**Background**

Industrial fire brigades need to put large amounts of water on tank, tunnel and warehouse fires without sending crews into heat, smoke or collapse. We supply fire-engine builders, who carry special equipment on their vehicles. They have asked for a tracked firefighting robot with a water cannon. It is steered by radio, carried to the scene on a tail lift, and fed by hoses from the engine's pump.

**Goals**

- Deliver 80 L/s at 1.0 MPa in the water cannon, from an inlet pressure of 1.2 MPa. Full flow is wanted from 30° elevation upward, where the throw is longest.
- Aim at least 80° to each side and from −10° to +80°, at 10°/s or faster.
- Neither slide nor tip on wet, level ground, whatever the aim.
- Haul charged hoses with a 2.5 kN pull on dry concrete for 30 minutes.
- Drive at 1.5 m/s unloaded and climb a dry 30° slope without hoses.
- Show the operator the way ahead, the jet, and a thermal view.

**Constraints**

- 120 robots a year, at a manufacturing cost of about €30,000 each.
- At most 950 mm wide, 1,750 mm long and 1,450 mm high with the cannon facing ahead, and at most 500 kg.
- At least 100 mm clearance under the hull.
- Two 80 mm inlets for the brigades' Machino quick couplings, at the rear.
- Battery-electric at 48 V, to suit the vehicles' chargers.
- IP65. It also drives through 200 mm of standing water, over rubble and against kerbs at up to 1.2 m/s.
- It works close to the fire, in radiant heat.
- One emergency stop halts driving, aiming and water.
- Brigade workshops must reach the battery and electronics without lifting the robot's cover off.

The designer's answer:

### The jet pushes harder than the robot can hold

At 1.0 MPa the water leaves at √(2 × 10⁶ / 1,000) = 44.7 m/s, so 80 kg/s pushes back with 3.6 kN. I design for 390 kg. On wet ground, with friction taken as 0.42, that grips with 390 × 9.81 × 0.42 = 1.6 kN. A level jet at full pressure would push the robot away.

A raised jet presses the robot down, so the pressure can follow the elevation: 0.3 MPa at −15°, 0.35 level, 0.5 at 30°, 0.8 at 45° and 1.0 from 50° up. With a level jet the recoil is 0.35 × 3,600 = 1,260 N, a margin of 1.28 against sliding. The least is at 50°: 0.42 × (3,826 + 2,758) / 2,314 = 1.2. Fired sideways, it tips with 1,260 N × 0.83 m = 1,050 Nm against 3,826 N × 0.425 m = 1,626 Nm.

A control valve in the feed pipe does the throttling. It is guided by an inclinometer and a two-channel pressure transducer, and shuts without power.

### Choices that set the layout

| Question | Chosen | Alternative | Why it loses |
|---|---|---|---|
| Holding the recoil | Throttle by elevation | Ballast for a level full jet | 3,600 / (0.42 × 9.81) = 874 kg; the limit is 500 |
| Drive motors | Lengthwise, with right-angle reducers | Crosswise, end to end | Two 230 mm motors need 460 mm; the hull has 458 inside, before any gearbox |
| Jet line | Over the pan axis, through a looped pipe | Nozzle beside the rise, 266 mm off the axis | At 50° the recoil turns the pan with 2,314 N × 0.266 m = 616 Nm; the gear peaks at 160 |
| Road wheels | Sprung arms | Fixed axles | One stone can put half the weight, 1.9 kN, on a wheel; most arms reach their buffers at about 1.25 kN |
| Tilt joint | Same swivel as the pan | A lighter one of its own | A second set of patterns and parts, against the cost aim |

### Pull, speed and the tracks

Each sprocket has 12 teeth at 60 mm pitch, so one turn moves the track 720 mm. A 2 kW motor gives 6.4 Nm at 3,000 rpm. Through 30:1, at 90% efficiency, that is 172 Nm, or 1.5 kN a track at 1.2 m/s. At 4,500 rpm the robot runs at 1.8 m/s. The peak is 275 Nm, within the reducer's 300.

The sprocket shaft has its own pair of 6208 bearings in a bolted housing, so track tension stays off the reducer. Peak pull and tension make 3.2 kN at the sprocket. The overhang raises this to 3.2 × 95/43 = 7.1 kN on the outer bearing, against a static rating of about 18 kN.

Five trailing arms a side carry the ground wheels. The track bends round the first wheel and would lift it, so that arm has a stiffer spring and stands on its rebound stop. A jack screw tensions each front idler. A kerb strike may put 15 kN on an idler; this is an estimate to be tested. It is why the idler slide is 20 mm thick and ribbed.

### Aiming without fighting the water

Water enters through two check valves and a manifold, passes the control valve, and rises through the pan swivel. The loop then brings it to the tilt swivel from the side. The recoil line crosses both axes, so the motors work against weight and friction. The tilting parts weigh about 14 kg. With their centre taken 0.3 m out, they need 41 Nm, against 80 rated.

Each swivel turns on two four-point bearings, 53 mm apart. Straight up, the recoil loads the pan pair with 3.6 kN × 160/53 = 10.9 kN, against 28 kN static. The tilt pair sees about the same. Water thrust is 1.2 MPa × 5,281 mm² = 6.3 kN, against 60 kN axial.

The same jet makes the worst stud pull on the welded ring under the pan swivel with up to 4 kN, 12 mm outside the pipe. If the ring cracked, the monitor could tear off under pressure. Over an eighth of the pipe's girth, 38 mm, a ring of 8 mm would bear 6 × 4,000 × 12 / (38 × 8²) = 118 MPa, and welded 6061 yields at about 110. The ring is therefore 20 mm thick, which makes 19 MPa, and has 35 mm studs. The pipe wall takes part of the bending, by estimate 46 MPa; the strain at the weld must be measured with the jet straight up.

A 60 W gearmotor turns a worm on a 52-tooth wheel. The lead angle is only 4.8°, so the worm resists being driven back, but under vibration this is marginal, and the nozzle could sink onto a hand after a stop. Each gearmotor therefore has a spring-applied brake of 0.1 Nm behind the motor, inside its can. Even without the worm's friction it holds 0.1 × 27 × 52 = 140 Nm, against the 41 needed. To aim by hand, one takes a screw out of the can and pushes the brake's release pin in with the same 2.5 mm key, the other hand on the knob. Let go, the pin springs back.

### A dry hull that opens downward and forward

Standing water covers the floor hatch. Screws there go into blind bosses, so no thread opens into the hull. The bosses also stop each cover plate when its 3 mm foam gasket is squeezed to 2.

The electronics sit on a tray that comes down with the floor hatch. The 42 kg battery slides out through the front plate on acetal rails. Neither job touches the cover.

### Materials and processes at 120 a year

This volume doesn't pay for press tools. Sheet parts are therefore flat or simply folded, and only bends, manifold and swivel barrels are cast, from five patterns.

| Pieces | Material | Process and what it asks |
|---|---|---|
| Hull, deck, arms | S235, S355 | Laser, fold, weld; sealing faces kept flat |
| Cover | DC01, 2 mm | Laser, fold, TIG weld, powder coat |
| Skirts | 5052, 4 mm | Laser; flat |
| Sprockets | 450 HB wear steel, 15 mm | Laser; separate turned hubs |
| Drive shafts | 42CrMo4 | Turn, grind bearing seats |
| Wheels, nozzle | 6061-T6 | Turn, mill, anodise |
| Pipe bends, manifold, barrels | A356 | Sand cast with cores; draft, then machined joints |
| Straight pipes, flanges | 6061-T6 | Saw, laser or turn; weld |
| Swivel spigots | 304 stainless | Turn; seals run on them |
| Lamp pockets | PA12 | Nylon powder printing; two handed shapes, no tools |

### Bought units, leads and hoses

Motors, reducers, valve, battery, tracks, worm wheels, cameras and radio are bought. Each lead parts at a socket where it leaves the hull, cover or monitor box, so a module comes off without cutting. One power loop and one camera loop cross the pan joint.

A small valve ahead of the main one feeds five spray heads, 4 L/min each, for nose, tracks and hull. Two automatic drains empty the waterway.

The stop button drops the traction contactor and the switched 24 V. The brakes of tracks and monitor close, and the valve shuts.

### Order of assembly and service

Weld and coat the hull. Fit drives, arms, sprockets, battery and electronics, then the deck. Bolt the waterway together and proof-test it on the bench, where the nuts under its bridge are open, and set it on the deck. Add cover, wheels, tracks and skirts, and build the monitor last.

The hood opens with four latches, and four side doors reach the pipework. The whole cover lifts only after monitor, camera head and gas detector are off.

### Check against the brief

| Target | Verdict |
|---|---|
| 80 L/s at 1.0 MPa from a 1.2 MPa inlet | Missed. In the 80 mm bore the water runs at 15.9 m/s, a velocity head of 0.13 MPa. The 0.2 MPa allowed is 1.6 heads for valve, swivels and bends, and five bends at about 0.3 take 1.5 of them. Pipes, valve and swivels must grow to 100 mm bore, which makes it 1.6 × (100/80)⁴ = 3.9 heads but adds weight; whether five bends, the valve and the 80 mm check valves stay within that must be measured |
| Full flow from 30° | Missed: 0.5 MPa and about 57 L/s at 30°; full pressure only from 50°. With the margin of 1.2 that it has at 50°, 1.0 MPa at 30° takes (1.2 × 3,118 / 0.42 − 1,800) / 9.81 = 725 kg: does the buyer accept 50°, or more weight? |
| Aim | Range met: ±90°, and −15° to 90° from the deck. This rises 2.5° to the front, so the jet reaches −12.5° ahead. Speed 12°/s, but missed when a strong jet is lowered, since the tilt waits for its pressure to fall; a faster valve drive has to be worked out, and tested for water hammer |
| No sliding or tipping | To be tested. Least calculated margins: 1.2 against sliding, at 50°, and 1.55 against tipping, level. A sideways jet also turns the robot, which leaves less against sliding; how much has to be worked out |
| 2.5 kN pull, 30 min | To be tested. Drives give 3.0 kN; 80 Ah / 105 A = 46 min. Needs friction of 0.65; wet ground allows only 1.6 kN |
| 1.5 m/s; 30° slope | 1.8 m/s met. At the tallied 447 kg the slope takes 447 × 9.81 × sin 30° = 2.2 kN, and the drives give 3.0; stability to be tested |
| Views | Met: driving, jet and thermal cameras |
| Size | Met: 853 wide over screw heads, about 1,550 long with the nozzle low, about 1,310 high with it upright, both with the pattern sleeve forward |
| 500 kg | 390 kg design mass; a tally of pieces comes nearer 447, before the wider waterway. To be weighed |
| Clearance 100 mm | Met: about 116 under the hatch screws |
| Inlets, 48 V | Met: two 80 mm Machino couplings at the rear, and a 48 V battery. Whether the vehicles' chargers suit its LiFePO4 cells must be asked of the buyer |
| IP65, 200 mm water, heat, rubble, kerbs | To be tested; for heat, the buyer has to name the radiation and its duration |
| Emergency stop | Provided for driving, aiming and water by the button on the rear panel; to be tested. The radio isn't wired to the stop relay yet: it needs a safe stop output there, for an operator who stands far off |
| Workshop access | Met: front plate and floor hatch; the hatch needs the robot on a lift |
| €30,000 | Not costed; bought units, made parts and assembly have to be added up before release. Shared swivels, one elbow used twice and no press tools serve it |

The model below has neither the 100 mm waterway, whose swivels and castings have to be worked out, nor the faster valve drive, nor the radio's safe stop output yet, and can't be released without them.

Two weak spots stay open:

- The monitor's motor bridges bear their peak current only briefly. Their heating has to be worked out; then the controller must cut the current in time, or the board gets stronger bridges.
- Peak pull lets the first arm give about 5 mm of track. If the track then skips teeth on trial, that arm needs a stiffer spring.

design.py (build123d, millimetres) builds the pieces and their assembly, and ends with product, the parts list, where each made piece names the folder of its shop programs. Its other words: bodies: what moves as one, the first standing still; joins: how the copies of a body hold; joints: a tree, each at 0 in the pose drawn; stops: copies that meet at the end of a range; loops: pins that close a linkage; couples: gears, screws, belts and cables; springs: their two ends; cables: drawn only; order: each copy with the way it comes from, and how far; show: about six seconds of the product at work; yearly: how many are made in a year; spec: the ratings, loads, sizes and flows of such a product; drives: what moves each axis; tools: tool points with their payload. Part 1 of 6:

FILE: design.py
"""Tracked firefighting robot with a water monitor. +x is its left side, -y its front."""

import math
from functools import cache

from build123d import *


SIDES = (1, -1)  # left, right

# Hull
HULL_HALF, SIDE_T, SKIN_T = 235, 6, 4
HULL_INNER = HULL_HALF - SIDE_T
BELLY_Z, HULL_REAR = 125, 640
RAKE, COVER_Z = 2.5, 358  # the deck falls toward the rear; the cover's lower edge at mid length
DECK_TOP, RIM_T = -16, 8
GASKET_T, GASKET_SET = 3, 2  # closed-cell EPDM: free, and with its cover drawn down onto the bosses
BLIND_BOSS = {6: (11, 15, 17, 11), 8: (14, 18, 22, 15), 12: (20, 26, 30, 21)}  # by thread: pilot, body, length, tapped depth
BOSS_PLAY = 0.4
RIM_TOP = DECK_TOP - SKIN_T - GASKET_SET
RIM_FRONT, RIM_REAR, RIM_OPENING = -634, 642, (203, -584, 602)
DECK_FRONT, DECK_REAR, DECK_LIP, LIP_PLAY = -627, 631, 24, 1  # the cover drops over the lips, and its skin springs in under the screws
BOW_Y, BOW_LEAN, BOW_LENGTH, BOW_FRAME_W = -529, 23, 246, 30
BOW_BOLTS = [(s * 82, v) for s in SIDES for v in (15, 231)] + [(s * 214, v) for s in SIDES for v in (32, 122, 212)]
BOLT_LINE = 219
DECK_BOLTS = [(s * x, -600) for s in SIDES for x in (BOLT_LINE / 2, BOLT_LINE)] + [(k * BOLT_LINE / 2, 617) for k in range(-2, 3)] + [(s * BOLT_LINE, y) for s in SIDES for y in (-420, 100, 270, 440)]
# Each lead is parted by a keyed socket and plug where it leaves the hull, the cover or the junction box. A socket comes with its pigtail, and is fitted from the inside.
CONNECTORS = {"Power": (22, 17, 22), **dict.fromkeys(("Signal", "Motor", "Network", "Antenna"), (16, 12, 15))}  # panel thread, coupling thread, the plug's ring
SOCKET_L, SOCKET_BACK, PLUG_L = 16, 6, 26
DECK_LEADS = {"monitor": ("Power", 90, 140), "distributor": ("Signal", 130, 140), "valve": ("Signal", 170, 140), "jet camera": ("Network", 90, 185), "short antenna": ("Antenna", 80, 266),
              "whip": ("Antenna", -56, 230), "driving camera": ("Network", -120, 130), "dome": ("Signal", -150, 200), "dome camera": ("Network", -110, 200),
              "left antenna": ("Antenna", 150, 500), "right antenna": ("Antenna", -150, 500)}
DECK_VENT = (-160, 130)  # lets the hull breathe, and a failing battery blow off
BEAM_W, BEAM_T = 40, 12  # under battery and tray
BEAM_TOP = BELLY_Z + SKIN_T + BEAM_T
FLOOR_Y, FLOOR_OPENING, FLOOR_LAP = 322, (400, 500), 28  # the way to motors and electronics
FLOOR_SCREWS = [(i * (FLOOR_OPENING[0] + FLOOR_LAP) / 4, k * (FLOOR_OPENING[1] + FLOOR_LAP) / 4) for i in range(-2, 3) for k in range(-2, 3) if 2 in (abs(i), abs(k))]
PANEL_Z, PANEL_SIZE, PANEL_OPENING, PANEL_T = 225, (146, 148), (104, 96), 3
PANEL_SCREWS = [(s * 62, v * 57) for s in SIDES for v in SIDES]
CONTROLS = {"stop": (-29, 18), "key": (32, 22), "charge": (-25, -27), "gauge": (27, -27)}  # as seen from behind
LABEL, LABELS = (44, 18, 1), [(-27, 62), (29, 62), (-27, -62)]

# Tracks and wheels
TRACK_X, TRACK_W, TRACK_PITCH, BAND_T, TREAD_H = 345, 160, 60, 12, 10
TRACK_LINKS, CORD_DEPTH, CORE_H = 53, 5, 13  # 3180 long on its cords; a steel core stands inward at each link
WHEEL_D, WHEEL_W, WHEEL_GAP, WHEEL_WAIST = 110, 96, 42, 56
TOOTH_RELIEF, WAIST_BORE = (40, 24), 34  # a groove round the waist passes the sprocket's teeth when the last wheel crushes its buffer
WHEEL_X = TRACK_X - WHEEL_W / 2
WHEEL_Z = WHEEL_D / 2 + BAND_T + TREAD_H
WHEEL_Y = (-525, -180, 70, 305, 445)
WHEEL_BEARING, ROLLER_BEARING = (25, 47, 12), (15, 32, 9)  # 6005 and 6002
BEARING_SPAN, ROLLER_SPAN = 83, 86  # over both bearings
CAP_D, CAP_T, CAP_PCD = 72, 3, 60
WHEEL_RIM, WHEEL_RECESS = 8, 14  # a ring is sunk between hub cap and rim
IDLER, IDLER_D = (-572, 337), 190
ROLLERS, ROLLER_D = ((-45, 411), (182, 401)), 70
SPROCKET, SPROCKET_TEETH, SPROCKET_T, TOOTH_H = (573, 208), 12, 15, 7
SPROCKET_R = SPROCKET_TEETH * TRACK_PITCH / math.tau - CORD_DEPTH
SKIRT_X, SKIRT_T = 419, 4
SKIRT_SCREWS = ((-491, 236), (ROLLERS[1][0], 167), (ROLLERS[1][0], 323))

# Suspension: five trailing arms a side, each on a coil-over shock absorber
# A wheel stands on 360 N; its load rises all the way to the bump buffer, 22 higher, to 1250 N. It can drop 4.
# The track turns round the first wheel and would lift it, so a stiff spring holds that arm on its rebound stop with 190 Nm.
# The rated pull asks 150 Nm and lets no track out; the peak pull lets out 5 mm, which the teeth and guide horns bear. The jack screw sets the track to 400 N.
ARM_REACH, ARM_LUG, ARM_X, ARM_T = (80, -100), (63, -36), 254, 12
PIVOTS = [(y - ARM_REACH[0], WHEEL_Z - ARM_REACH[1]) for y in WHEEL_Y]
PIVOT_D, PIVOT_X, PIVOT_L, PIVOT_ROOT = 35, 245, 48, (38, 46)  # the root in side plate and rail
PIVOT_SLEEVE_D, THRUST_T, BOSS_D, BUSH_D, BUSH_L, BUSH_FLANGE, END_PLAY = 40, 2, 54, 44, 12, (48, 2), 0.2
SHOCK_L, SHOCK_STROKE, SHOCK_LEAN, SHOCK_EYE = 150, (-3.5, 17), (42, 70, 70, 70, 70), 15.5  # the stroke: to rebound and to bump
SPRING_D, SPRING_WIRE, SPRING_L, SPRING_FREE, SPRING_COILS = 43, 7, 96, 101, 6.5
ROD_OUT, FRONT_STROKE = (-SHOCK_STROKE[0], 0, 0, 0, 0), 9  # the first rod stands right out
FRONT_SPRING_D, FRONT_SPRING_WIRE, FRONT_SPRING_L, FRONT_SPRING_FREE, FRONT_SPRING_COILS = 50, 10, SPRING_L + ROD_OUT[0], 109, 5.5
SPRING_SEAT = FRONT_SPRING_D + 1  # one shock absorber takes either spring
LUGS = [(y + ARM_LUG[0], z + ARM_LUG[1]) for y, z in PIVOTS]
ANCHORS = [(y + (SHOCK_L + out) * math.cos(math.radians(a)), z + (SHOCK_L + out) * math.sin(math.radians(a))) for (y, z), a, out in zip(LUGS, SHOCK_LEAN, ROD_OUT)]
# A square bump on a wall at 1.2 m/s puts up to 15 kN on each idler. Idler axle and front pin yield at 19 kN, the ribbed slide at 27 kN.
SLIDE_T, SLIDE_BOLTS, SLIDE_Z, SLIDE_END, JACK_Y, JACK_L = 20, (-490, -415), 312, -375, -326, 100
SLIDE_RIB = (10, 36)
SLIDE_TRAVEL = (15, 45)  # forward to tension the track, back to lever it off
TOWER_T, TOWER_X = 20, 270

# Track drives
DRIVE_BEARING, DRIVE_BEARING_X = (40, 80, 18), (241, 284)  # 6208
CIRCLIP, CIRCLIP_GROOVE, CIRCLIP_X = 2.5, (83.5, 2.65), DRIVE_BEARING_X[0] - 0.05  # DIN 472, for a bore of 80
DRIVE_END_D, DRIVE_KEY, DRIVE_KEY_X = 35, (10, 8, 40), (175, 343)  # DIN 6885 A
HOUSING_PCD, HOUSING_FLANGE, SEAL_X = 108, 12, 305
HUB_X, HUB_L, HUB_PCD = 318, 52, 86
REDUCER_X, REDUCER_SIZE, REDUCER_NECK, REDUCER_RATIO, HOLLOW_X = 169, 120, 100, 30, 122
MOTOR_SIZE, MOTOR_L, MOTOR_PCD = 110, 230, 130

# Battery and electronics
BATTERY, BATTERY_Y, PAD_T, PAD_SQUEEZE, STRAP_BOLT_X = (340, 520, 160), -240, 3, 0.5, 187  # it slides out through the bow
RAIL_X, RAIL_W, RAIL_H, RAIL_RAMP = 130, 24, 18, (4, 30)  # the rails stand 3 over the bow's sill; the ramp's height and slope
EAR_X, EAR_Z, EAR_T, LUG_T = 186, 178, 4, 12
BEAM_Y = [BATTERY_Y + k * (BATTERY[1] / 2 - BEAM_W / 2 - 1) for k in (1, 0, -1)]
MOUNT_X, MOUNT_Y, MOUNT_H, TRAY_T = 70, (120, 440), 15, 5
MOUNT_Z = BELLY_Z - GASKET_SET + BEAM_T
TRAY_TOP = MOUNT_Z + MOUNT_H + TRAY_T
UNITS = {"left driver": (140, 157, 100, 140, 0), "right driver": (-140, 157, 100, 140, 0), "contactor": (28, 180, 50, 84, 0), "breaker": (-28, 180, 56, 100, 0), "minus bar": (-74, 180, 24, 100, 0),
         "converter": (0, 268, 150, 72, 0), "radio": (0, 505, 150, 100, 0), "relay": (0, 106, 36, 100, 90), "inclinometer": (0, 437, 28, 70, 90)}  # x, y, width, length, turn
UNIT_H = {"Traction driver": 52, "Contactor": 62, "Main fuse": 36, "Breaker": 36, "Minus bar": 28, "Converter": 40, "Radio": 36, "Stop relay": 40, "Inclinometer": 20, "Distributor": 30}
FUSE, FUSE_Z = (36, 100), 51  # on the battery's front, right behind the bow plate
BOARD, BOARD_Y, SPACER_H = (130, 100, 1.6), 368, 12
SOCKETS = {"power": [(42, 36)], "bus": [(13 * k - 49, -42) for k in range(5)], "switched": [(15 * k + 3, -42) for k in range(1, 4)], "output": [(26 * k - 43, 41) for k in range(3)]}
PLUG_H, PLUG_PEGS = 14, [(x + s * 10.9, y - 3.2) for x, y in SOCKETS["power"] for s in SIDES]  # of the Mega-Fit socket
BOARD_HOLES = [(s * 60, v * 45) for s in SIDES for v in SIDES]

# Cover, from its lower edge
COVER_HALF, COVER_T, SHOULDER_Z, COVER_TOP = 245, 2, 134, 212
TOP_HALF, WAIST_HALF = 167, 140
NOSE_Y, HOOD_Y, RIB_Y, TAIL_Y = -630, -602, (-262, 110), 638
HOOD_Z, HOOD_SEAM = 180, 118
SEAT_Y, SEAT_LAP, SEAT_LEAN, SEAT_FLANGE = (-545, -300), (98, 114), 8, 13  # under each of the hood's shoulders, between the latches
COVER_SCREW_Y, COVER_SCREW_Z, COVER_HOLE = (-560, -330, -200, 40, 300, 560), 12, 8
SPRAY_HEADS = [(-430, 60), (230, 60)]  # each side, behind the track: they wet track and hull
LAMP, LAMP_BACK = (194, 120), -598
LAMP_OPENING = [(236, 80), (178, 80), (148, 104), (148, 139), (193, 171), (236, 139)]
LAMP_SCREWS = [(230, 29), (230, 57)]
WINDOW_Z, WINDOW_SCREW_X, EYE = 67, 34.5, (86, 78)
LATCH_Y, LATCH_SCREWS, KEEPER_Z = (-560, -285), (46, 57), 109
DOORS = {"waist": (WAIST_HALF, -50, 290, 100), "rear": (TOP_HALF, 345, 380, 82)}  # shoulder, y, length, height
HINGE_INSET, HINGE_L, HINGE_R, DOOR_SWING = 40, 56, 4, 110
CLINCH_HOLE = 5.4  # for an M4 self-clinching nut
SCOOP_HALF, SCOOP_Y, SCOOP_Z = 86, 545, 180
TAIL_SCREWS, TAIL_FRAME_T = [(s * 225, z) for s in SIDES for z in (30, 114)], 6
SILL, SILL_SCREWS, SEAM = (278, 48), [(s * 130, 24) for s in SIDES], 0.5
TAIL_PLUG, TAIL_SOCKET = (173, 41), (153, 162)
HATCH, HATCH_SCREWS = (125, 94), (108, 78)
ANTENNA, ANTENNA_Z, ANTENNA_TOP = (208, 577), 130, 685
ROD_XY, WHIP_XY, BEACON_XY = (-30, 266), (-72, 280), (40, 335)
COVER_LEADS = {"monitor loop": ("Power", 20, 60), "camera loop": ("Network", 60, 50)}
DISTRIBUTOR, SOCKET_H = (150, -400, 60, 150), 12
DISTRIBUTOR_SOCKETS = [(s * 15, 20 * (row - 2.5)) for row in range(6) for s in SIDES]

# Camera post
POST_XY, POST_SIZE, POST_WALL, POST_CORNER, POST_TOP, POST_PORT_Z = (-126, 340), 60, 4, 6, 610, 80
POST_FOOT, POST_CAP_T, POST_PLATE_D, POST_PLATE_T = (110, 110, 6), 10, 152, 5
POST_FOOT_BOLTS = [(s * 44, v * 44) for s in SIDES for v in SIDES]
DOME_D, DOME_BASE, DOME_AXIS, DOME_PCD = 124, 66, 175, 138
GUARD, GUARD_Z = (108, 166, 52), 530

# Waterway
PIPE_D, PIPE_BORE, PIPE_Z = 96, 80, 76
PAN_Y, PAN_ANGLE, TILT_ANGLE = -166, -7, 35
PAN_RANGE, TILT_RANGE = (-91, 91), (-16, 91)  # to the stop pins; the controller keeps a degree inside them
FLANGE_D, FLANGE_T, FLANGE_PCD, FLANGE_COLLAR = 130, 8, 120, 106
FACE_SEAL, PILOT_D, PILOT_L = (92, 2.3), 84, 2.5  # each joint has a pilot, and round it a groove for an O-ring 86 x 3
OUTLET_R, OUTLET_FACE, OUTLET_END = 76, 86, 120
LOOP_R, LOOP_REACH = 60, 160
MANIFOLD_Y, MANIFOLD_L, PORT_X, PORT_SPLAY, PORT_L = 480, 130, 60, 13, 20
NIPPLE_L, NIPPLE_BORE, NIPPLE_THREAD, NIPPLE_SEAT = 45, 76, (95, 2, 22), (84, 17.5)  # M95 x 2
HOSE_GASKET, BONDED_SEAL_T = 2.5, {8: 1, 10: 1.5, 14: 1.5}
RELEASE_Z, RELEASE_L, RELEASE_TRAVEL = 30, 28, 14
SADDLE_Y, SADDLE_HALF, SADDLE_BOLTS = 440, 70, [(s * 58, 412) for s in SIDES]
VALVE_L, VALVE_FLANGE, VALVE_PCD, VALVE_RIM = 110, (150, 20), 160, (142, 14)  # DN80 PN16 wafer body: its rims centre it between four M16 bolts
VALVE_Z = OUTLET_END + VALVE_FLANGE[1] + VALVE_L / 2  # from the pan axis
# The baffle's gap is fixed, so the recoil is 3600 N for each MPa in the monitor. A two-channel transducer reads that pressure on the rise elbow,
# eight bores behind the valve, where it has recovered. The controller throttles to these pressures for each elevation of the jet over the true horizon,
# and holds the tilt until the pressure has fallen. At any pan the robot would slide on wet ground (friction 0.42) only at 1.25 times these, and tip at 1.5 times.
# The valve shuts if the two channels differ, or if the inclinometer finds the hull heeling under the jet.
# From 1.2 MPa the valve drops up to 0.7 of its absolute inlet pressure; its trim takes that in three stages, and would choke only at 0.8.
JET_MPA = {-15: 0.3, 0: 0.35, 15: 0.4, 30: 0.5, 45: 0.8, 50: 1.0}
BRIDGE_T, BRIDGE_HALF, BRIDGE_L, BRIDGE_BOLT_PITCH = 8, 170, 220, 80
BRIDGE_TOP = PIPE_Z + OUTLET_FACE
RISER_BASE, RISER_PCD, RISER_RING, RISER_TOP = (210, 16), 186, (164, 20), 282  # the ring is sized for welded 6061

# The swivel of pan and tilt, along its axis from the spigot's face
SWIVEL_BEARING, SWIVEL_BEARING_Z = (85, 110, 13), (14, 67)  # four-point contact: the lower one takes the water's thrust
BARREL_Z, CARRIER_T = (9, 110), 4  # to the joint face; the seal carrier's flange makes up the end
BARREL_END = BARREL_Z[1] - CARRIER_T
SEAL_LAND, SEAL_Z, SPIGOT_L = 82, (93.5, 100.5), 104
SWIVEL_KEY = (6, 4, 28)
MODULE, WHEEL_TEETH, WHEEL_FACE, WORM_D, WORM_L, BACKLASH = 2, 52, 18, 24, 44, 0.1
WHEEL_OUTSIDE = 109  # it passes the barrel's bore
WORM_Y, WORM_Z = (MODULE * WHEEL_TEETH + WORM_D) / 2, 47
WORM_BEARING, WORM_SEAT, WORM_ENDS, WORM_FLAT = (15, 35, 11), 38, (-75, 92), 5  # 7202
WORM_SEAL = (12, 22, 5)
DOG, DOG_R, DOG_ANGLE, STOP_PIN = (10, 24), 71, 97.5, (6, 24)  # a pin in the barrel runs between two in the spigot's flange
TUNNEL_D, TUNNEL_BORE, TUNNEL_HALF, TUNNEL_PCD = 54, 30, 56, 45
TUNNEL_SEAT = TUNNEL_HALF - WORM_SEAT + 0.1
HEAD_SIZE, HEAD_PCD, NECK_L, HEAD_T, CAN_D, CAN_L = 80, 90, 32, 12, 72, 141
GEARMOTOR_PCD = 44
LOOP_FACE = LOOP_R + 10  # from a bend's corner to its flange
TILT_Z = RISER_TOP + BARREL_Z[1] + LOOP_FACE
LOOP_X = -OUTLET_FACE - BARREL_Z[1]
MAST_X, MAST_FOOT, MAST_H = -150, 64, 300
GAUGE_FOOT = 60
BOX, BOX_AT, BOX_WALL, BOX_FLOOR, LID_T = (180, 148, 68), (5, 66, 458), 10, 8, 5
BOX_BOSSES, TRANSDUCER_X = [(-5, 430), (-58, TILT_Z)], -150
BOX_SCREWS = [(s * 55, v * 69) for s in SIDES for v in SIDES] + [(s * 85, 0) for s in SIDES]
BOX_SOCKET_Z = 42

# Nozzle, along the jet from the tilt axis
NOZZLE_SEAT = OUTLET_END + NIPPLE_L
BODY_D, BODY_BORE, BODY_END = 96, 72, 412
GUIDE_Z, GUIDE_BORE, GUIDE_NOSE_D = (203, 385), 96.5, 106  # the sleeve reaches into the head
GUIDE_BAND, GUIDE_BAND_Z, WIPER, WIPER_Z = (100, 10), (212, 372), (102, 4), 205  # so far apart, it would lock only at a friction of 0.74
SLEEVE_MOUTH, LEAD_IN_Z, LEAD_IN_ANGLE = 98, 226, 18  # the mouth clears the O-ring past both rear grooves; then a cone leads it into the bore (ISO 3601-2)
MOUTH_FLARE, MOUTH_EDGE = 99, 0.5  # the mouth opens at the same angle, with rounded edges, to over the largest O-ring (ISO 3601-2)
GROOVE_EDGE = 0.2  # the sleeve's grooves have broken edges, which cut neither O-ring, wiper nor bands
SLEEVE_D, SLEEVE_Z, SLEEVE_THREAD, SLEEVE_STROKE, SLEEVE_SEAL_Z = 120, (277, 352), (110, 2, 20), 25, 335
RIM_D, RIM_Z, RIM_TEETH, RIM_TOOTH_H, RIM_SLOT = 176, 443, 36, 9, 6
FLUTES, FLUTE_R, FLUTE_W, FLUTE_CORNER, FLUTE_END = 12, 73, 24, 11, 408
BAFFLE_D, BAFFLE_Z = 84, (404, 430)
HEAD_BORE = 104  # the ring round the baffle is 1.4 times the metering gap, so every pattern has the same flow
CLAMP_Z, CLAMP_T = 185, 15
ACTUATOR_X, ACTUATOR_EYE, ACTUATOR_SCREWS = -108, 372, (-6, -40)
CAMERA_X, CAMERA_Y, CAMERA_SCREWS = 152, 48, (132, 172)

# Frames
DECK = Pos(0, 0, COVER_Z) * Rot(-RAKE, 0, 0)
BOW = Pos(0, BOW_Y, BELLY_Z) * Rot(90 + BOW_LEAN, 0, 0)
PAN = DECK * Pos(0, PAN_Y, 0) * Rot(0, 0, PAN_ANGLE)
TRUNNION = PAN * Pos(0, -LOOP_REACH, TILT_Z)
JET = TRUNNION * Rot(90 - TILT_ANGLE, 0, 0)
SWIVELS = [PAN * Pos(0, 0, RISER_TOP), TRUNNION * Pos(-OUTLET_FACE, 0, 0) * Rot(0, -90, 0)]
SPIGOT_TURNS = (-PAN_ANGLE, TILT_ANGLE - 90)  # each spigot in its barrel
FLIP, FORWARD, BACKWARD = Rot(180, 0, 0), Rot(90, 0, 0), Rot(90, 0, 0) * Rot(0, 180, 0)

PITCH = {3: 0.5, 4: 0.7, 5: 0.8, 6: 1, 8: 1.25, 10: 1.5, 12: 1.75, 14: 1.5, 16: 1.5, 22: 1.5}
SEAT_OVER, JOURNAL_UNDER = 0.01, 0.01  # on the diameter: k5 where the inner ring turns, g6 where it stands
CLEAR = {3: 3.4, 4: 4.5, 5: 5.5, 6: 6.6, 8: 9, 10: 11, 12: 13.5, 16: 16.5, 22: 22.5}
UP, DOWN = (Align.CENTER, Align.CENTER, Align.MIN), (Align.CENTER, Align.CENTER, Align.MAX)
CUT = Mode.SUBTRACT


# ---------------------------------------------------------------- sketches and features

def polar(radius, angle, centre=(0, 0)):
    return centre[0] + radius * math.cos(math.radians(angle)), centre[1] + radius * math.sin(math.radians(angle))


def circle_of(pcd, count, start=0):
    return [polar(pcd / 2, start + 360 * k / count) for k in range(count)]


def outline(*corners):
    """A face from corners (u, v). A third size rounds the corner; a negative one chamfers it."""
    points, edges = [], []
    for k, corner in enumerate(corners):
        here, size = Vector(corner[:2]), corner[2] if len(corner) > 2 else 0
        back, on = ((Vector(c[:2]) - here).normalized() for c in (corners[k - 1], corners[(k + 1) % len(corners)]))
        half = math.radians(back.get_angle(on)) / 2
        setback = size / math.tan(half) if size > 0 else -size
        crown = here + (back + on).normalized() * (size / math.sin(half) - size) if size > 0 else None
        points.append((here + back * setback, crown, here + on * setback))
    for (start, crown, end), following in zip(points, points[1:] + points[:1]):
        if crown is not None:
            edges.append(Edge.make_three_point_arc(start, crown, end))
        edges += [Edge.make_line(a, b) for a, b in [(start, end)] * (crown is None) + [(end, following[0])] if (a - b).length > 1e-6]
    face = Face(Wire(edges))
    return face if face.normal_at().Z > 0 else -face


def both_halves(*corners):
    """Corners of the +u half, followed by their mirror images."""
    return [*corners, *((-c[0], *c[1:]) for c in reversed(corners))]


def strip(path, t, radius):
    """The section of bent sheet: the path is one face, the metal lies on its left."""
    steps = [(Vector(b) - Vector(a)).normalized() for a, b in zip(path, path[1:])]
    near, far = [], []
    for point, before, after in zip(path, steps[:1] + steps, steps + steps[-1:]):
        turn, mitre = before.cross(after).Z, Vector(0, 0, 1).cross(before + after) * t / (1 + before.dot(after))
        radii = (0, 0) if abs(turn) < 1e-9 else (radius + t, radius) if turn > 0 else (radius, radius + t)
        near.append((*point, radii[0]))
        far.append((point[0] + mitre.X, point[1] + mitre.Y, radii[1]))
    return outline(*near, *reversed(far))


def tangents(circles):
    """For circles (u, v, radius) taken anticlockwise: the angles at which a band meets and leaves each."""
    leave = [math.degrees(math.atan2(b[1] - a[1], b[0] - a[0]) - math.acos((a[2] - b[2]) / math.dist(a[:2], b[:2]))) for a, b in zip(circles, circles[1:] + circles[:1])]
    return [(leave[k - 1], leave[k - 1] + (leave[k] - leave[k - 1]) % 360) for k in range(len(circles))]


def wrapped(circles, grow=0):
    """The face inside a band round these circles."""
    arcs = [[Vector(polar(r + grow, a, (u, v))) for a in (on, (on + off) / 2, off)] for (u, v, r), (on, off) in zip(circles, tangents(circles))]
    return Face(Wire([e for arc, following in zip(arcs, arcs[1:] + arcs[:1]) for e in (Edge.make_three_point_arc(*arc), Edge.make_line(arc[2], following[0]))]))


def rectangle(width, height, radius=0, at=(0, 0)):
    return outline(*((at[0] + s * width / 2, at[1] + v * height / 2, radius) for s, v in ((-1, -1), (1, -1), (1, 1), (-1, 1))))


def hexagon(across):
    return outline(*circle_of(across / math.cos(math.pi / 6), 6))


def raised(face, z0, z1, on=Plane.XY, mode=Mode.ADD):
    """Extrudes a face from z0 to z1 above a plane."""
    plane = Plane(on) if isinstance(on, Location) else on
    extrude(plane.offset(z0) * face, z1 - z0, dir=plane.z_dir, mode=mode)


def turned(*corners, on=Plane.XY, mode=Mode.ADD):
    """Revolves an outline of (radius, z) about a plane's z."""
    plane = Plane(on) if isinstance(on, Location) else on
    revolve(plane * (Plane.XZ * outline(*corners)), Axis(plane.origin, plane.z_dir), mode=mode)


def located(places):
    return Locations(*(p if isinstance(p, Location) else Pos(*p) for p in places))


def holes(places, d, depth):
    """Holes down from each place."""
    with located(places):
        Cylinder(d / 2, depth, align=DOWN, mode=CUT)


def pierced(points, d, t):
    """Holes through a plate that lies from z = 0 to t."""
    holes([(*p, t) for p in points], d, t)


def tapped(places, d, depth):
    """Blind threads down from each place, with their tap drill's hole."""
    core, drilled = (d - PITCH[d]) / 2, depth + 2.5 * PITCH[d]
    for place in places:
        turned((0, 0), (d / 2, 0), (d / 2, -depth), (core, -depth), (core, -drilled), (0, -drilled - 0.36 * core), on=place if isinstance(place, Location) else Pos(*place), mode=CUT)


def key_outline(width, length):
    return rectangle(width, length, width / 2)


def outward(side, x, y, z):
    """A place on the left or right side whose z points away from the hull."""
    return Location(Plane((side * x, y, z), (0, side, 0), (side, 0, 0)))


def upright(side, x, t, y=0, z=0):
    """The place of a plate drawn in (y, z) that stands from x to x + t on that side."""
    return Location(Plane((x if side > 0 else -x - t, y, z), (0, 1, 0), (1, 0, 0)))


def shoulder(side, top_half, y):
    """The middle of the cover's sloping shoulder: y runs up the slope, z points out."""
    return Location(Plane((side * (COVER_HALF + top_half) / 2, y, (SHOULDER_Z + COVER_TOP) / 2), (0, side, 0), (side * (COVER_TOP - SHOULDER_Z), 0, COVER_HALF - top_half)))


def hull_top(y):
    return COVER_Z + (RIM_TOP - RIM_T) / math.cos(math.radians(RAKE)) - y * math.tan(math.radians(RAKE))


FLANGE_STUDS = circle_of(FLANGE_PCD, 8, 22.5)
BRIDGE_BOLTS = [(s * BOLT_LINE, PAN_Y + k * BRIDGE_BOLT_PITCH) for s in SIDES for k in (-1, 0, 1)]
TRACK_CIRCLES = [(*SPROCKET, SPROCKET_R), *((*r, ROLLER_D / 2) for r in reversed(ROLLERS)), (*IDLER, IDLER_D / 2), *((y, z, WHEEL_D / 2) for y, z in (PIVOTS[0], (WHEEL_Y[0], WHEEL_Z), (WHEEL_Y[-1], WHEEL_Z)))]
PORTS = [Pos(s * PORT_X, 0, MANIFOLD_L - 5) * Rot(0, s * PORT_SPLAY, 0) * Pos(0, 0, PORT_L) for s in SIDES]
TUNNEL = Pos(0, WORM_Y, WORM_Z) * Rot(0, 90, 0)  # z along the worm, toward its hand knob


def socket_hole(kind):
    return CLEAR[CONNECTORS[kind][0]]


def unit_screws(x, y, width, length, turn=0):
    return [polar(v * (length / 2 - 7), 90 + turn, (x, y)) for v in SIDES]


# ---------------------------------------------------------------- hull

def boss_hole(thread):
    return BLIND_BOSS[thread][0] + BOSS_PLAY


def blind_boss(thread, pilot_length):
    """Seal-welded behind a wall, so that no thread opens into the hull."""
    pilot, body, length, depth = BLIND_BOSS[thread]
    with BuildPart() as boss:
        turned((0, -length), (body / 2, -length, -1), (body / 2, -pilot_length), (pilot / 2, -pilot_length), (pilot / 2, 0, -0.4), (0, 0))
        tapped([(0, 0, 0)], thread, depth)
    return boss.part


def make_frame_boss():  # its pilot limits the gasket's squeeze
    return blind_boss(8, RIM_T + GASKET_SET)


def make_belly_boss():
    return blind_boss(6, SKIN_T + GASKET_SET)


def make_slide_boss():
    return blind_boss(12, SIDE_T - 0.5)


def make_side_plate():
    nose_y, nose_z = PIVOTS[0]
    with BuildPart() as plate:
        cheek = 34  # carries the front pivot
        raised(outline((HULL_REAR, BELLY_Z), (HULL_REAR, hull_top(HULL_REAR)), (RIM_FRONT, hull_top(RIM_FRONT)), (nose_y - cheek, nose_z - cheek, cheek), (BOW_Y - 16, BELLY_Z, 20)), 0, SIDE_T)
        pierced(PIVOTS, PIVOT_ROOT[0] + 0.3, SIDE_T)
        pierced(ANCHORS, 16.3, SIDE_T)
        pierced(SKIRT_SCREWS[:2], 12.3, SIDE_T)
        pierced([SPROCKET], 88.4, SIDE_T)
        pierced([polar(HOUSING_PCD / 2, 30 + 60 * k, SPROCKET) for k in range(6)], CLEAR[8], SIDE_T)
        pierced([(y, SLIDE_Z) for y in SLIDE_BOLTS], boss_hole(12), SIDE_T)
    return plate.part


def make_pivot_rail():  # doubles the side plate from each pivot pin to its shock stud
    (nose_y, z), length, t = PIVOTS[0], PIVOTS[-1][0] - PIVOTS[0][0], PIVOT_X - HULL_HALF
    with BuildPart() as rail:
        raised(rectangle(length, 44, at=(nose_y + length / 2, z - 5)), 0, t)
        cheek = (nose_y + 10, z + 78)  # it backs the whole cheek that carries the front pin
        for pivot, anchor, lobes in zip(PIVOTS, ANCHORS, ([cheek], (), (), SKIRT_SCREWS[1:2], ())):
            raised(wrapped([(*pivot, 32), (*anchor, 22), *((*lobe, 20) for lobe in lobes)]), 0, t)
        pierced(PIVOTS, PIVOT_ROOT[1] + 0.4, t)
        pierced(ANCHORS, 24.4, t)
        pierced(SKIRT_SCREWS[:2], 16.4, t)
    return rail.part


def make_belly():
    front = BOW_Y + RIM_T * math.cos(math.radians(BOW_LEAN)) + 0.1
    with BuildPart() as belly:
        raised(strip([(front, BELLY_Z), (HULL_REAR, BELLY_Z), (HULL_REAR, hull_top(HULL_REAR))], SKIN_T, 6), -HULL_INNER, HULL_INNER, Plane.YZ)
        panel = Pos(0, HULL_REAR, PANEL_Z) * BACKWARD
        raised(rectangle(*PANEL_OPENING, 8), -SKIN_T, 0, panel, CUT)
        holes([panel * Pos(*p) for p in PANEL_SCREWS], boss_hole(6), SKIN_T)
        raised(rectangle(*FLOOR_OPENING, 8, (0, FLOOR_Y)), BELLY_Z, BELLY_Z + SKIN_T, mode=CUT)
        holes([(x, y + FLOOR_Y, BELLY_Z + SKIN_T) for x, y in FLOOR_SCREWS], boss_hole(6), SKIN_T)
    return belly.part


def gasket(face, screws, thread):
    with BuildPart() as seal:
        raised(face, 0, GASKET_T)
        pierced(screws, boss_hole(thread), GASKET_T)
    return seal.part


def floor_outline():
    return rectangle(*(size + 2 * FLOOR_LAP for size in FLOOR_OPENING), 12)


def make_floor_gasket():
    return gasket(floor_outline() - rectangle(*FLOOR_OPENING, 8), FLOOR_SCREWS, 6)


def make_floor_hatch():  # the electronics tray comes down with it
    with BuildPart() as hatch:
        raised(floor_outline(), 0, SKIN_T)
        pierced(FLOOR_SCREWS, CLEAR[6], SKIN_T)
    return hatch.part


def bow_outline(half, length=BOW_LENGTH):
    face = rectangle(2 * half, length, at=(0, length / 2))
    return face - rectangle(2 * (HULL_INNER - BOW_FRAME_W), BOW_LENGTH - 2 * BOW_FRAME_W, 12, (0, BOW_LENGTH / 2))


def make_bow_frame():
    with BuildPart() as frame:
        raised(bow_outline(HULL_INNER, BOW_LENGTH + 0.3), 0, RIM_T)
        pierced(BOW_BOLTS, boss_hole(8), RIM_T)
    return frame.part


def make_bow_gasket():
    return gasket(bow_outline(HULL_INNER - 1), BOW_BOLTS, 8)


def make_bow_plate():
    with BuildPart() as plate:
        raised(rectangle(2 * HULL_INNER - 2, BOW_LENGTH, 3, (0, BOW_LENGTH / 2)), 0, SKIN_T)
        pierced(BOW_BOLTS, CLEAR[8], SKIN_T)
    return plate.part


def rim_opening():
    half, front, rear = RIM_OPENING
    return rectangle(2 * half, rear - front, 15, (0, (front + rear) / 2))


def make_hull_rim():
    with BuildPart() as rim:
        loop = RIM_REAR + 37  # two towing loops
        raised(outline(*both_halves((HULL_HALF, RIM_FRONT, 4), (HULL_HALF, loop, 14), (130, loop, 14), (130, RIM_REAR, 5))), 0, RIM_T)
        raised(rim_opening(), 0, RIM_T, mode=CUT)
        for s in SIDES:
            raised(rectangle(83, 20, 8, (s * 182.5, RIM_REAR + 13)), 0, RIM_T, mode=CUT)
        pierced(DECK_BOLTS + BRIDGE_BOLTS, boss_hole(8), RIM_T)
    return rim.part


def make_deck_gasket():
    return gasket(rectangle(2 * HULL_HALF, DECK_REAR - DECK_FRONT, 4, (0, (DECK_FRONT + DECK_REAR) / 2)) - rim_opening(), DECK_BOLTS + BRIDGE_BOLTS, 8)


def make_deck():
    half, under = COVER_HALF - COVER_T - LIP_PLAY, DECK_TOP - SKIN_T
    with BuildPart() as deck:
        raised(strip([(-half, DECK_LIP), (-half, under), (half, under), (half, DECK_LIP)], SKIN_T, 4), -DECK_REAR, -DECK_FRONT, Plane.XZ)
        for points, d in ((DECK_BOLTS + BRIDGE_BOLTS, CLEAR[8]), ([DECK_VENT], CLEAR[16])):
            holes([(*p, DECK_TOP) for p in points], d, SKIN_T)
        for kind, x, y in DECK_LEADS.values():
            holes([(x, y, DECK_TOP)], socket_hole(kind), SKIN_T)
        holes([outward(s, half, y, COVER_SCREW_Z) for s in SIDES for y in COVER_SCREW_Y], 8, SKIN_T)  # for weld nuts
    return deck.part


def make_floor_beam():
    with BuildPart() as beam:
        Box(2 * HULL_INNER - 24, BEAM_W, BEAM_T, align=UP)
        pierced([(s * STRAP_BOLT_X, 0) for s in SIDES], 8, BEAM_T)
        pierced([(s * RAIL_X, 0) for s in SIDES], 6, BEAM_T)
    return beam.part


def make_tray_beam():
    with BuildPart() as beam:
        Box(2 * MOUNT_X + BEAM_W, BEAM_W, BEAM_T, align=UP)
        pierced([(s * MOUNT_X, 0) for s in SIDES], 6, BEAM_T)
    return beam.part


def make_panel_gasket():
    return gasket(rectangle(*PANEL_SIZE, 8) - rectangle(*PANEL_OPENING, 8), PANEL_SCREWS, 6)


def make_rear_panel():
    with BuildPart() as panel:
        raised(rectangle(*PANEL_SIZE, 8), 0, PANEL_T)
        pierced(PANEL_SCREWS, CLEAR[6], PANEL_T)
        pierced(CONTROLS.values(), CLEAR[22], PANEL_T)
    return panel.part


def make_label_plate():
    with BuildPart() as plate:
        raised(rectangle(*LABEL[:2], 2), 0, LABEL[2])
    return plate.part


# ---------------------------------------------------------------- running gear; pins start at the face that carries them

WHEEL_JOURNAL, ROLLER_JOURNAL = ((bearing[0] - JOURNAL_UNDER) / 2 for bearing in (WHEEL_BEARING, ROLLER_BEARING))


def pivot_stub():
    """It ends short of the sleeve that it carries, so that the sleeve is clamped."""
    (small, large), collar, stub = PIVOT_ROOT, PIVOT_X - HULL_HALF, PIVOT_D / 2 - 0.015
    step = collar + PIVOT_L - 0.3
    return [(0, -SIDE_T), (small / 2, -SIDE_T, -0.5), (small / 2, 0), (large / 2, 0), (large / 2, collar, -2.4),  # the chamfer takes the seam to the rail, dressed flush
            (stub, collar, 0.5), (stub, step, -1), (WHEEL_JOURNAL, step, 0.5)]


def make_pivot_pin():
    end = PIVOT_X + PIVOT_L + THRUST_T - 0.3 - HULL_HALF
    with BuildPart() as pin:
        turned(*pivot_stub(), (WHEEL_JOURNAL, end, -0.5), (0, end))
        tapped([(0, 0, end)], 10, 20)
    return pin.part


def make_front_pin():  # the first arm's pivot, and the approach wheel's axle
    end = WHEEL_X + BEARING_SPAN - 0.5 - HULL_HALF
    with BuildPart() as pin:
        turned(*pivot_stub(), (WHEEL_JOURNAL, end, -1), (0, end))
        tapped([(0, 0, end)], 10, 20)
    return pin.part


def make_pivot_sleeve():  # the arm turns on it, and it is changed when worn
    r = PIVOT_SLEEVE_D / 2 - 0.06  # room for the bushes, which close in when pressed
    with BuildPart() as sleeve:
        turned((PIVOT_D / 2 + 0.02, 0, -1), (BOSS_D / 2, 0), (BOSS_D / 2, THRUST_T), (r, THRUST_T), (r, PIVOT_L, -0.5), (PIVOT_D / 2 + 0.02, PIVOT_L))
    return sleeve.part


def make_thrust_washer():
    return ring(WHEEL_BEARING[0] + 0.3, BOSS_D, THRUST_T)


def make_shock_stud():
    end = ARM_X + ARM_T - HULL_HALF
    with BuildPart() as stud:
        turned((0, -SIDE_T), (8, -SIDE_T, -0.5), (8, 0), (12, 0), (12, end, -1), (0, end))
        tapped([(0, 0, end)], 10, 19)
    return stud.part


def skirt_post(root_x):
    end = SKIRT_X - root_x
    with BuildPart() as post:
        turned((0, -SIDE_T), (6, -SIDE_T, -0.5), (6, 0), (8, 0), (8, end, -0.5), (0, end))
        tapped([(0, 0, end)], 6, 14)
    return post.part


def make_long_skirt_post():
    return skirt_post(HULL_HALF)


def make_short_skirt_post():
    return skirt_post(TOWER_X)


def make_roller_tower():  # drawn from the roller's centre; it steps round the deck's edge
    out, step, foot = TOWER_X - HULL_HALF, hull_top(ROLLERS[1][0]) - ROLLERS[1][1] - 4, -125
    with BuildPart() as tower:
        raised(outline((0, foot), (12, foot), (out, foot + 25, 5), (out, 16, 4), (14, 16, 4), (14, step, 4), (0, step)), -TOWER_T / 2, TOWER_T / 2)
        holes([Pos(out, v, 0) * Rot(0, 90, 0) for v in (0, SKIRT_SCREWS[2][1] - ROLLERS[1][1])], 12.2, 14)
    return tower.part


def make_roller_axle():
    seat = WHEEL_X - TOWER_X
    with BuildPart() as axle:
        turned((0, -12), (6, -12, -0.5), (6, 0), (10, 0), (10, seat, -0.3), (ROLLER_JOURNAL, seat), (ROLLER_JOURNAL, seat + ROLLER_SPAN - 0.5, -0.8), (0, seat + ROLLER_SPAN - 0.5))
        tapped([(0, 0, seat + ROLLER_SPAN - 0.5)], 6, 14)
    return axle.part


AXLE_COLLAR, AXLE_HOLE = 32, 25


def stub_axle(plate_x, plate_t):
    """Welded round its collar, and plug-welded at its root from behind the plate."""
    seat, root = WHEEL_X - plate_x - plate_t, AXLE_HOLE / 2 - 0.1
    end = seat + BEARING_SPAN - 0.5
    with BuildPart() as axle:
        turned((0, 2 - plate_t), (root, 2 - plate_t, -0.5), (root, 0), (AXLE_COLLAR / 2, 0), (AXLE_COLLAR / 2, seat, -0.3), (WHEEL_JOURNAL, seat), (WHEEL_JOURNAL, end, -1), (0, end))
        tapped([(0, 0, end)], 10, 20)
    return axle.part


def make_wheel_axle():
    return stub_axle(ARM_X, ARM_T)


def make_idler_axle():
    return stub_axle(HULL_HALF, SLIDE_T)


def make_idler_slide():  # drawn from the idler's centre
    drop, end = SLIDE_Z - IDLER[1], SLIDE_END - IDLER[0]
    with BuildPart() as slide:
        raised(outline((-26, drop - 30, 20), (end, drop - 30, 4), (end, 12, 4), (40, 12, 20), (12, 23, 15), (-26, 23, 18)), 0, SLIDE_T)
        pierced([(0, 0)], AXLE_HOLE, SLIDE_T)
        first, last = SLIDE_BOLTS[0] - SLIDE_TRAVEL[1] - IDLER[0], SLIDE_BOLTS[1] + SLIDE_TRAVEL[0] - IDLER[0]
        raised(rectangle(last - first + 15, 15, 7.5, ((first + last) / 2, drop)), 0, SLIDE_T, mode=CUT)
    return slide.part


def make_idler_rib():  # it stands on the slide, from the axle's collar to past the bolts
    (t, height), start, end = SLIDE_RIB, AXLE_COLLAR / 2, SLIDE_END - IDLER[0] - 8
    with BuildPart() as rib:
        raised(outline((start, 0), (end, 0), (end, 8, 3), (SLIDE_BOLTS[0] - IDLER[0] + 20, height, 20), (start, height)), -t / 2, t / 2)
    return rib.part


def make_jack_lug():
    with BuildPart() as lug:
        raised(outline((-13, -15), (15, -15, 5), (15, 15, 5), (-13, 15)), 0, 15)
        pierced([(0, 0)], 12, 15)
    return lug.part


def make_swing_arm():  # drawn from its pivot
    with BuildPart() as arm:
        raised(wrapped([(0, 0, 33), (*ARM_REACH, 22)]), 0, ARM_T)
        with Locations(ARM_LUG):
            Cylinder(12, ARM_T, align=UP)
        fillet(arm.edges().filter_by(Axis.Z).sort_by_distance((*ARM_LUG, 0))[:3].filter_by(lambda e: e.center().X < ARM_LUG[0] + 11.9), 4)
        pierced([(0, 0)], BOSS_D + 0.3, ARM_T)
        pierced([ARM_REACH], AXLE_HOLE, ARM_T)
        pierced([ARM_LUG], 10, ARM_T)
    return arm.part


BOSS_GAP = BUSH_FLANGE[1] + END_PLAY  # an O-ring closes it at each end
BOSS_L = PIVOT_L - THRUST_T - 2 * BOSS_GAP
BOSS_NIPPLE = Pos(0, BOSS_D / 2, BOSS_L - BUSH_L - 4) * Rot(-90, 0, 0)


def make_arm_boss():
    with BuildPart() as boss:
        turned((BUSH_D / 2, 0, -0.5), (BOSS_D / 2, 0, -0.3), (BOSS_D / 2, BOSS_L, -0.3), (BUSH_D / 2, BOSS_L, -0.5))
        holes([BOSS_NIPPLE], 6, 6)
    return boss.part


def twin_wheel(d, waist, bearing, span, bore):
    """Two discs that straddle the track's guide horns. The outer bearing stops on the spacer, short of its shoulder, so that the balls aren't pinched."""
    r, seat, disc, floor = d / 2, bearing[1] / 2 - 0.01, (WHEEL_W - WHEEL_GAP) / 2, span - bearing[2] - 0.2
    with BuildPart() as wheel:
        turned((seat, 0, -0.5), (r, 0, 2), (r, disc), (waist / 2, disc), (waist / 2, WHEEL_W - disc), (r, WHEEL_W - disc), (r, WHEEL_W, 2), (r - WHEEL_RIM, WHEEL_W), (r - WHEEL_RIM, WHEEL_W - CAP_T),
               (seat, WHEEL_W - CAP_T, -0.5), (seat, floor), (bore / 2, floor), (bore / 2, bearing[2]), (seat, bearing[2]))
    return wheel.part


CAP_SCREWS, CAP_SEAT = circle_of(CAP_PCD, 4, 45), CAP_D / 2 + 1


def road_wheel_blank():
    root, width = TOOTH_RELIEF
    with BuildPart() as blank:
        add(twin_wheel(WHEEL_D, WHEEL_WAIST, WHEEL_BEARING, BEARING_SPAN, 40))
        add(Pos(0, 0, (WHEEL_W - WHEEL_GAP) / 2) * ring(WAIST_BORE, WHEEL_WAIST, WHEEL_GAP))
        add(Pos(0, 0, (WHEEL_W - width) / 2) * ring(root, WHEEL_D, width), mode=CUT)
    return blank.part


def idler_blank():
    return twin_wheel(IDLER_D, 76, WHEEL_BEARING, BEARING_SPAN, 40)


def wheel_face(d):
    rim, floor = d / 2 - WHEEL_RIM, WHEEL_W - WHEEL_RECESS
    turned((CAP_SEAT, floor), (rim, floor), (rim, WHEEL_W), (CAP_SEAT, WHEEL_W), mode=CUT)
    tapped([(*p, WHEEL_W - CAP_T) for p in CAP_SCREWS], 5, 10)


def make_road_wheel():
    with BuildPart() as wheel:
        add(road_wheel_blank())
        wheel_face(WHEEL_D)
    return wheel.part


def make_idler():
    with BuildPart() as wheel:
        add(idler_blank())
        wheel_face(IDLER_D)
        pierced(circle_of(126, 8), 24, WHEEL_W)
    return wheel.part


def make_top_roller():
    return twin_wheel(ROLLER_D, 30, ROLLER_BEARING, ROLLER_SPAN, 22)


def ring(bore, d, length):
    with BuildPart() as piece:
        Cylinder(d / 2, length, align=UP)
        holes([(0, 0, length)], bore, length)
    return piece.part


def make_wheel_spacer():
    return ring(26, 32, BEARING_SPAN - 2 * WHEEL_BEARING[2])


def make_roller_spacer():
    return ring(16, 20, ROLLER_SPAN - 2 * ROLLER_BEARING[2])


def make_hub_cap():
    with BuildPart() as cap:
        Cylinder(CAP_D / 2, CAP_T, align=UP)
        pierced(CAP_SCREWS, CLEAR[5], CAP_T)
    return cap.part


def make_coil_spring():
    return ring(SPRING_D - 2 * SPRING_WIRE, SPRING_D, SPRING_L)


def make_front_spring():
    return ring(FRONT_SPRING_D - 2 * FRONT_SPRING_WIRE, FRONT_SPRING_D, FRONT_SPRING_L)


SPRING_Z = (SHOCK_L - SPRING_L) / 2
SHOCK_TUBE, BUFFER_L = 88, 14


def shock_eye(z):
    with Locations(Pos(0, 0, z) * Rot(0, 90, 0)):
        Cylinder(11, SHOCK_EYE)
        Cylinder(6.03, SHOCK_EYE, mode=CUT)


def make_shock_body():  # along z from its upper eye
    with BuildPart() as body:
        turned((0, 8), (7, 8), (7, SPRING_Z - 5), (SPRING_SEAT / 2, SPRING_Z - 5), (SPRING_SEAT / 2, SPRING_Z), (13, SPRING_Z), (13, SHOCK_TUBE), (5.04, SHOCK_TUBE), (5.04, SHOCK_TUBE - 8), (10, SHOCK_TUBE - 8), (10, 36), (0, 36))
        shock_eye(0)
    return body.part


def make_shock_rod():  # its collar carries the bump buffer
    piston, collar, seat = SHOCK_TUBE - 8 + SHOCK_STROKE[0], SHOCK_TUBE + SHOCK_STROKE[1] + BUFFER_L, SPRING_Z + SPRING_L
    with BuildPart() as rod:
        turned((0, piston - 10), (9.96, piston - 10), (9.96, piston), (5, piston), (5, collar), (13, collar), (13, seat), (7, seat), (7, seat + 5), (13, seat + 5), (13, seat + 8), (7, seat + 8), (7, SHOCK_L - 8), (0, SHOCK_L - 8))
        shock_eye(SHOCK_L)
    return rod.part


def buffer(length):
    with BuildPart() as rubber:
        turned((5, 0), (11, 0), (13, 5), (13, length), (5, length))
    return rubber.part


def make_bump_buffer():
    return buffer(BUFFER_L)


def make_front_buffer():  # longer, for the stiff spring's short stroke
    return buffer(BUFFER_L + SHOCK_STROKE[1] + ROD_OUT[0] - FRONT_STROKE)


def make_spring_retainer():
    with BuildPart() as retainer:
        Cylinder(SPRING_SEAT / 2, 5, align=UP)
        raised(rectangle(14.1, 40, 7, (0, 20 - 7.05)), 0, 5, mode=CUT)
    return retainer.part

def make_skirt():
    with BuildPart() as skirt:
        raised(outline((-510, 84, 12), (-240, 84, 60), (-115, 106, 60), (580, 104, 70), (620, 198, 110), (592, 281, 60), (170, 401, 200), (-630, 394, 36)), 0, SKIRT_T)
        pierced(SKIRT_SCREWS, CLEAR[6], SKIRT_T)
    return skirt.part


def track_stations(count, offset):
    """Planes at even steps along the track's cords: x along the track, z out of its running face."""
    runs, spans = [], tangents(TRACK_CIRCLES)
    for (y, z, r), (on, off), following in zip(TRACK_CIRCLES, spans, TRACK_CIRCLES[1:] + TRACK_CIRCLES[:1]):
        runs.append(((y, z), r, on, math.radians(off - on) * (r + CORD_DEPTH), math.dist(polar(r, off, (y, z)), polar(following[2], off, following[:2]))))
    pitch, planes = sum(arc + line for *_, arc, line in runs) / count, []
    for k in range(count):
        along = (k + offset) * pitch
        for centre, r, on, arc, line in runs:
            if along <= arc + line:
                angle = on + math.degrees(min(along, arc) / (r + CORD_DEPTH))
                point = polar(max(along - arc, 0), angle + 90, polar(r, angle, centre))
                planes.append(Plane((0, *point), (0, *polar(1, angle + 90)), (0, *polar(1, angle))))
                break
            along -= arc + line
    return planes


def make_track():
    half, block = TRACK_W / 2, [(19, 13), (19, 49), (11, 55), (11, 79), (-19, 79), (-19, 50), (-10, 44), (-10, 13)]
    with BuildPart() as lug:
        extrude(Plane.XY.offset(BAND_T - 4) * outline(*block), TREAD_H + 6, taper=12)
        raised(rectangle(18, 27, at=(4, 2.5)), BAND_T - 4, BAND_T + 3)  # a low block in the middle of the tread
    with BuildPart() as core:  # the sprocket's teeth pull on it, between its two guide horns
        raised(outline((-13.5, 3), (13.5, 3), (8, -CORE_H), (-8, -CORE_H)), -19, 19, Plane.XZ)
        for s in SIDES:
            raised(outline((-8, -CORE_H), (8, -CORE_H), (6, -18, 3), (-6, -18, 3)), s * 15.5 - 3.5, s * 15.5 + 3.5, Plane.XZ)
    with BuildPart() as track:
        raised(wrapped(TRACK_CIRCLES, BAND_T) - wrapped(TRACK_CIRCLES), -half, half, Plane.YZ)
        add([p.location * lug.part for p in track_stations(TRACK_LINKS, 0.25)] + [p.location * Rot(0, 0, 180) * lug.part for p in track_stations(TRACK_LINKS, 0.75)])
        raised(wrapped(TRACK_CIRCLES, 40) - wrapped(TRACK_CIRCLES, BAND_T + TREAD_H), -half - 1, half + 1, Plane.YZ, CUT)
        add([p.location * core.part for p in track_stations(TRACK_LINKS, 0.5)])
        with Locations(*track_stations(TRACK_LINKS, 0)):  # pockets for the sprocket's teeth
            Box(30, SPROCKET_T + 5, 2 * TOOTH_H + 3, mode=CUT)
    return track.part


# ---------------------------------------------------------------- track drive; z is the distance from the hull's middle

HOUSING_BOLTS = circle_of(HOUSING_PCD, 6, 30)
HOUSING_D, HOUSING_GROOVE = 134, (120, 126, 1.5)  # the O-ring lies outside the bolts


def shaft_housing_blank():
    start, flange, end, seat = HULL_INNER + 0.5, HULL_HALF + HOUSING_FLANGE, SEAL_X + 11, DRIVE_BEARING_X[1] + DRIVE_BEARING[2]
    groove, width = CIRCLIP_GROOVE
    with BuildPart() as blank:
        turned((DRIVE_BEARING[1] / 2, start, -1), (44, start, -0.5), (44, HULL_HALF), (HOUSING_D / 2, HULL_HALF, -0.5), (HOUSING_D / 2, flange, -1), (46, flange, 0.8), (46, end, -3),
               (26, end), (26, SEAL_X + 8), (31, SEAL_X + 8), (31, seat, -0.8), (DRIVE_BEARING[1] / 2, seat))
        turned((0, CIRCLIP_X - width), (groove / 2, CIRCLIP_X - width), (groove / 2, CIRCLIP_X), (0, CIRCLIP_X), mode=CUT)
    return blank.part


def make_shaft_housing():
    inner, outer, deep = HOUSING_GROOVE
    with BuildPart() as housing:
        add(shaft_housing_blank())
        turned((inner / 2, HULL_HALF), (outer / 2, HULL_HALF), (outer / 2, HULL_HALF + deep), (inner / 2, HULL_HALF + deep), mode=CUT)
        holes([(*p, HULL_HALF + HOUSING_FLANGE) for p in HOUSING_BOLTS], CLEAR[8], HOUSING_FLANGE)
    return housing.part


def make_circlip():
    with BuildPart() as clip:
        add(ring(70, CIRCLIP_GROOVE[0], CIRCLIP))
        raised(rectangle(50, 16, at=(25, 0)), 0, CIRCLIP, mode=CUT)
        pierced([polar(37.5, s * 20) for s in SIDES], 3, CIRCLIP)
    return clip.part


def make_bearing_spacer():
    return ring(72, DRIVE_BEARING[1] - 0.2, DRIVE_BEARING_X[1] - DRIVE_BEARING_X[0] - DRIVE_BEARING[2])


DRIVE_SHAFT, SHAFT_END_D, SHAFT_SEAT_D = (HOLLOW_X + 1, HUB_X + HUB_L - 1), DRIVE_END_D - 0.03, DRIVE_BEARING[0] + SEAT_OVER
SHAFT_SHOULDER = HULL_INNER + 3  # 2 clear of the reducer's hollow shaft
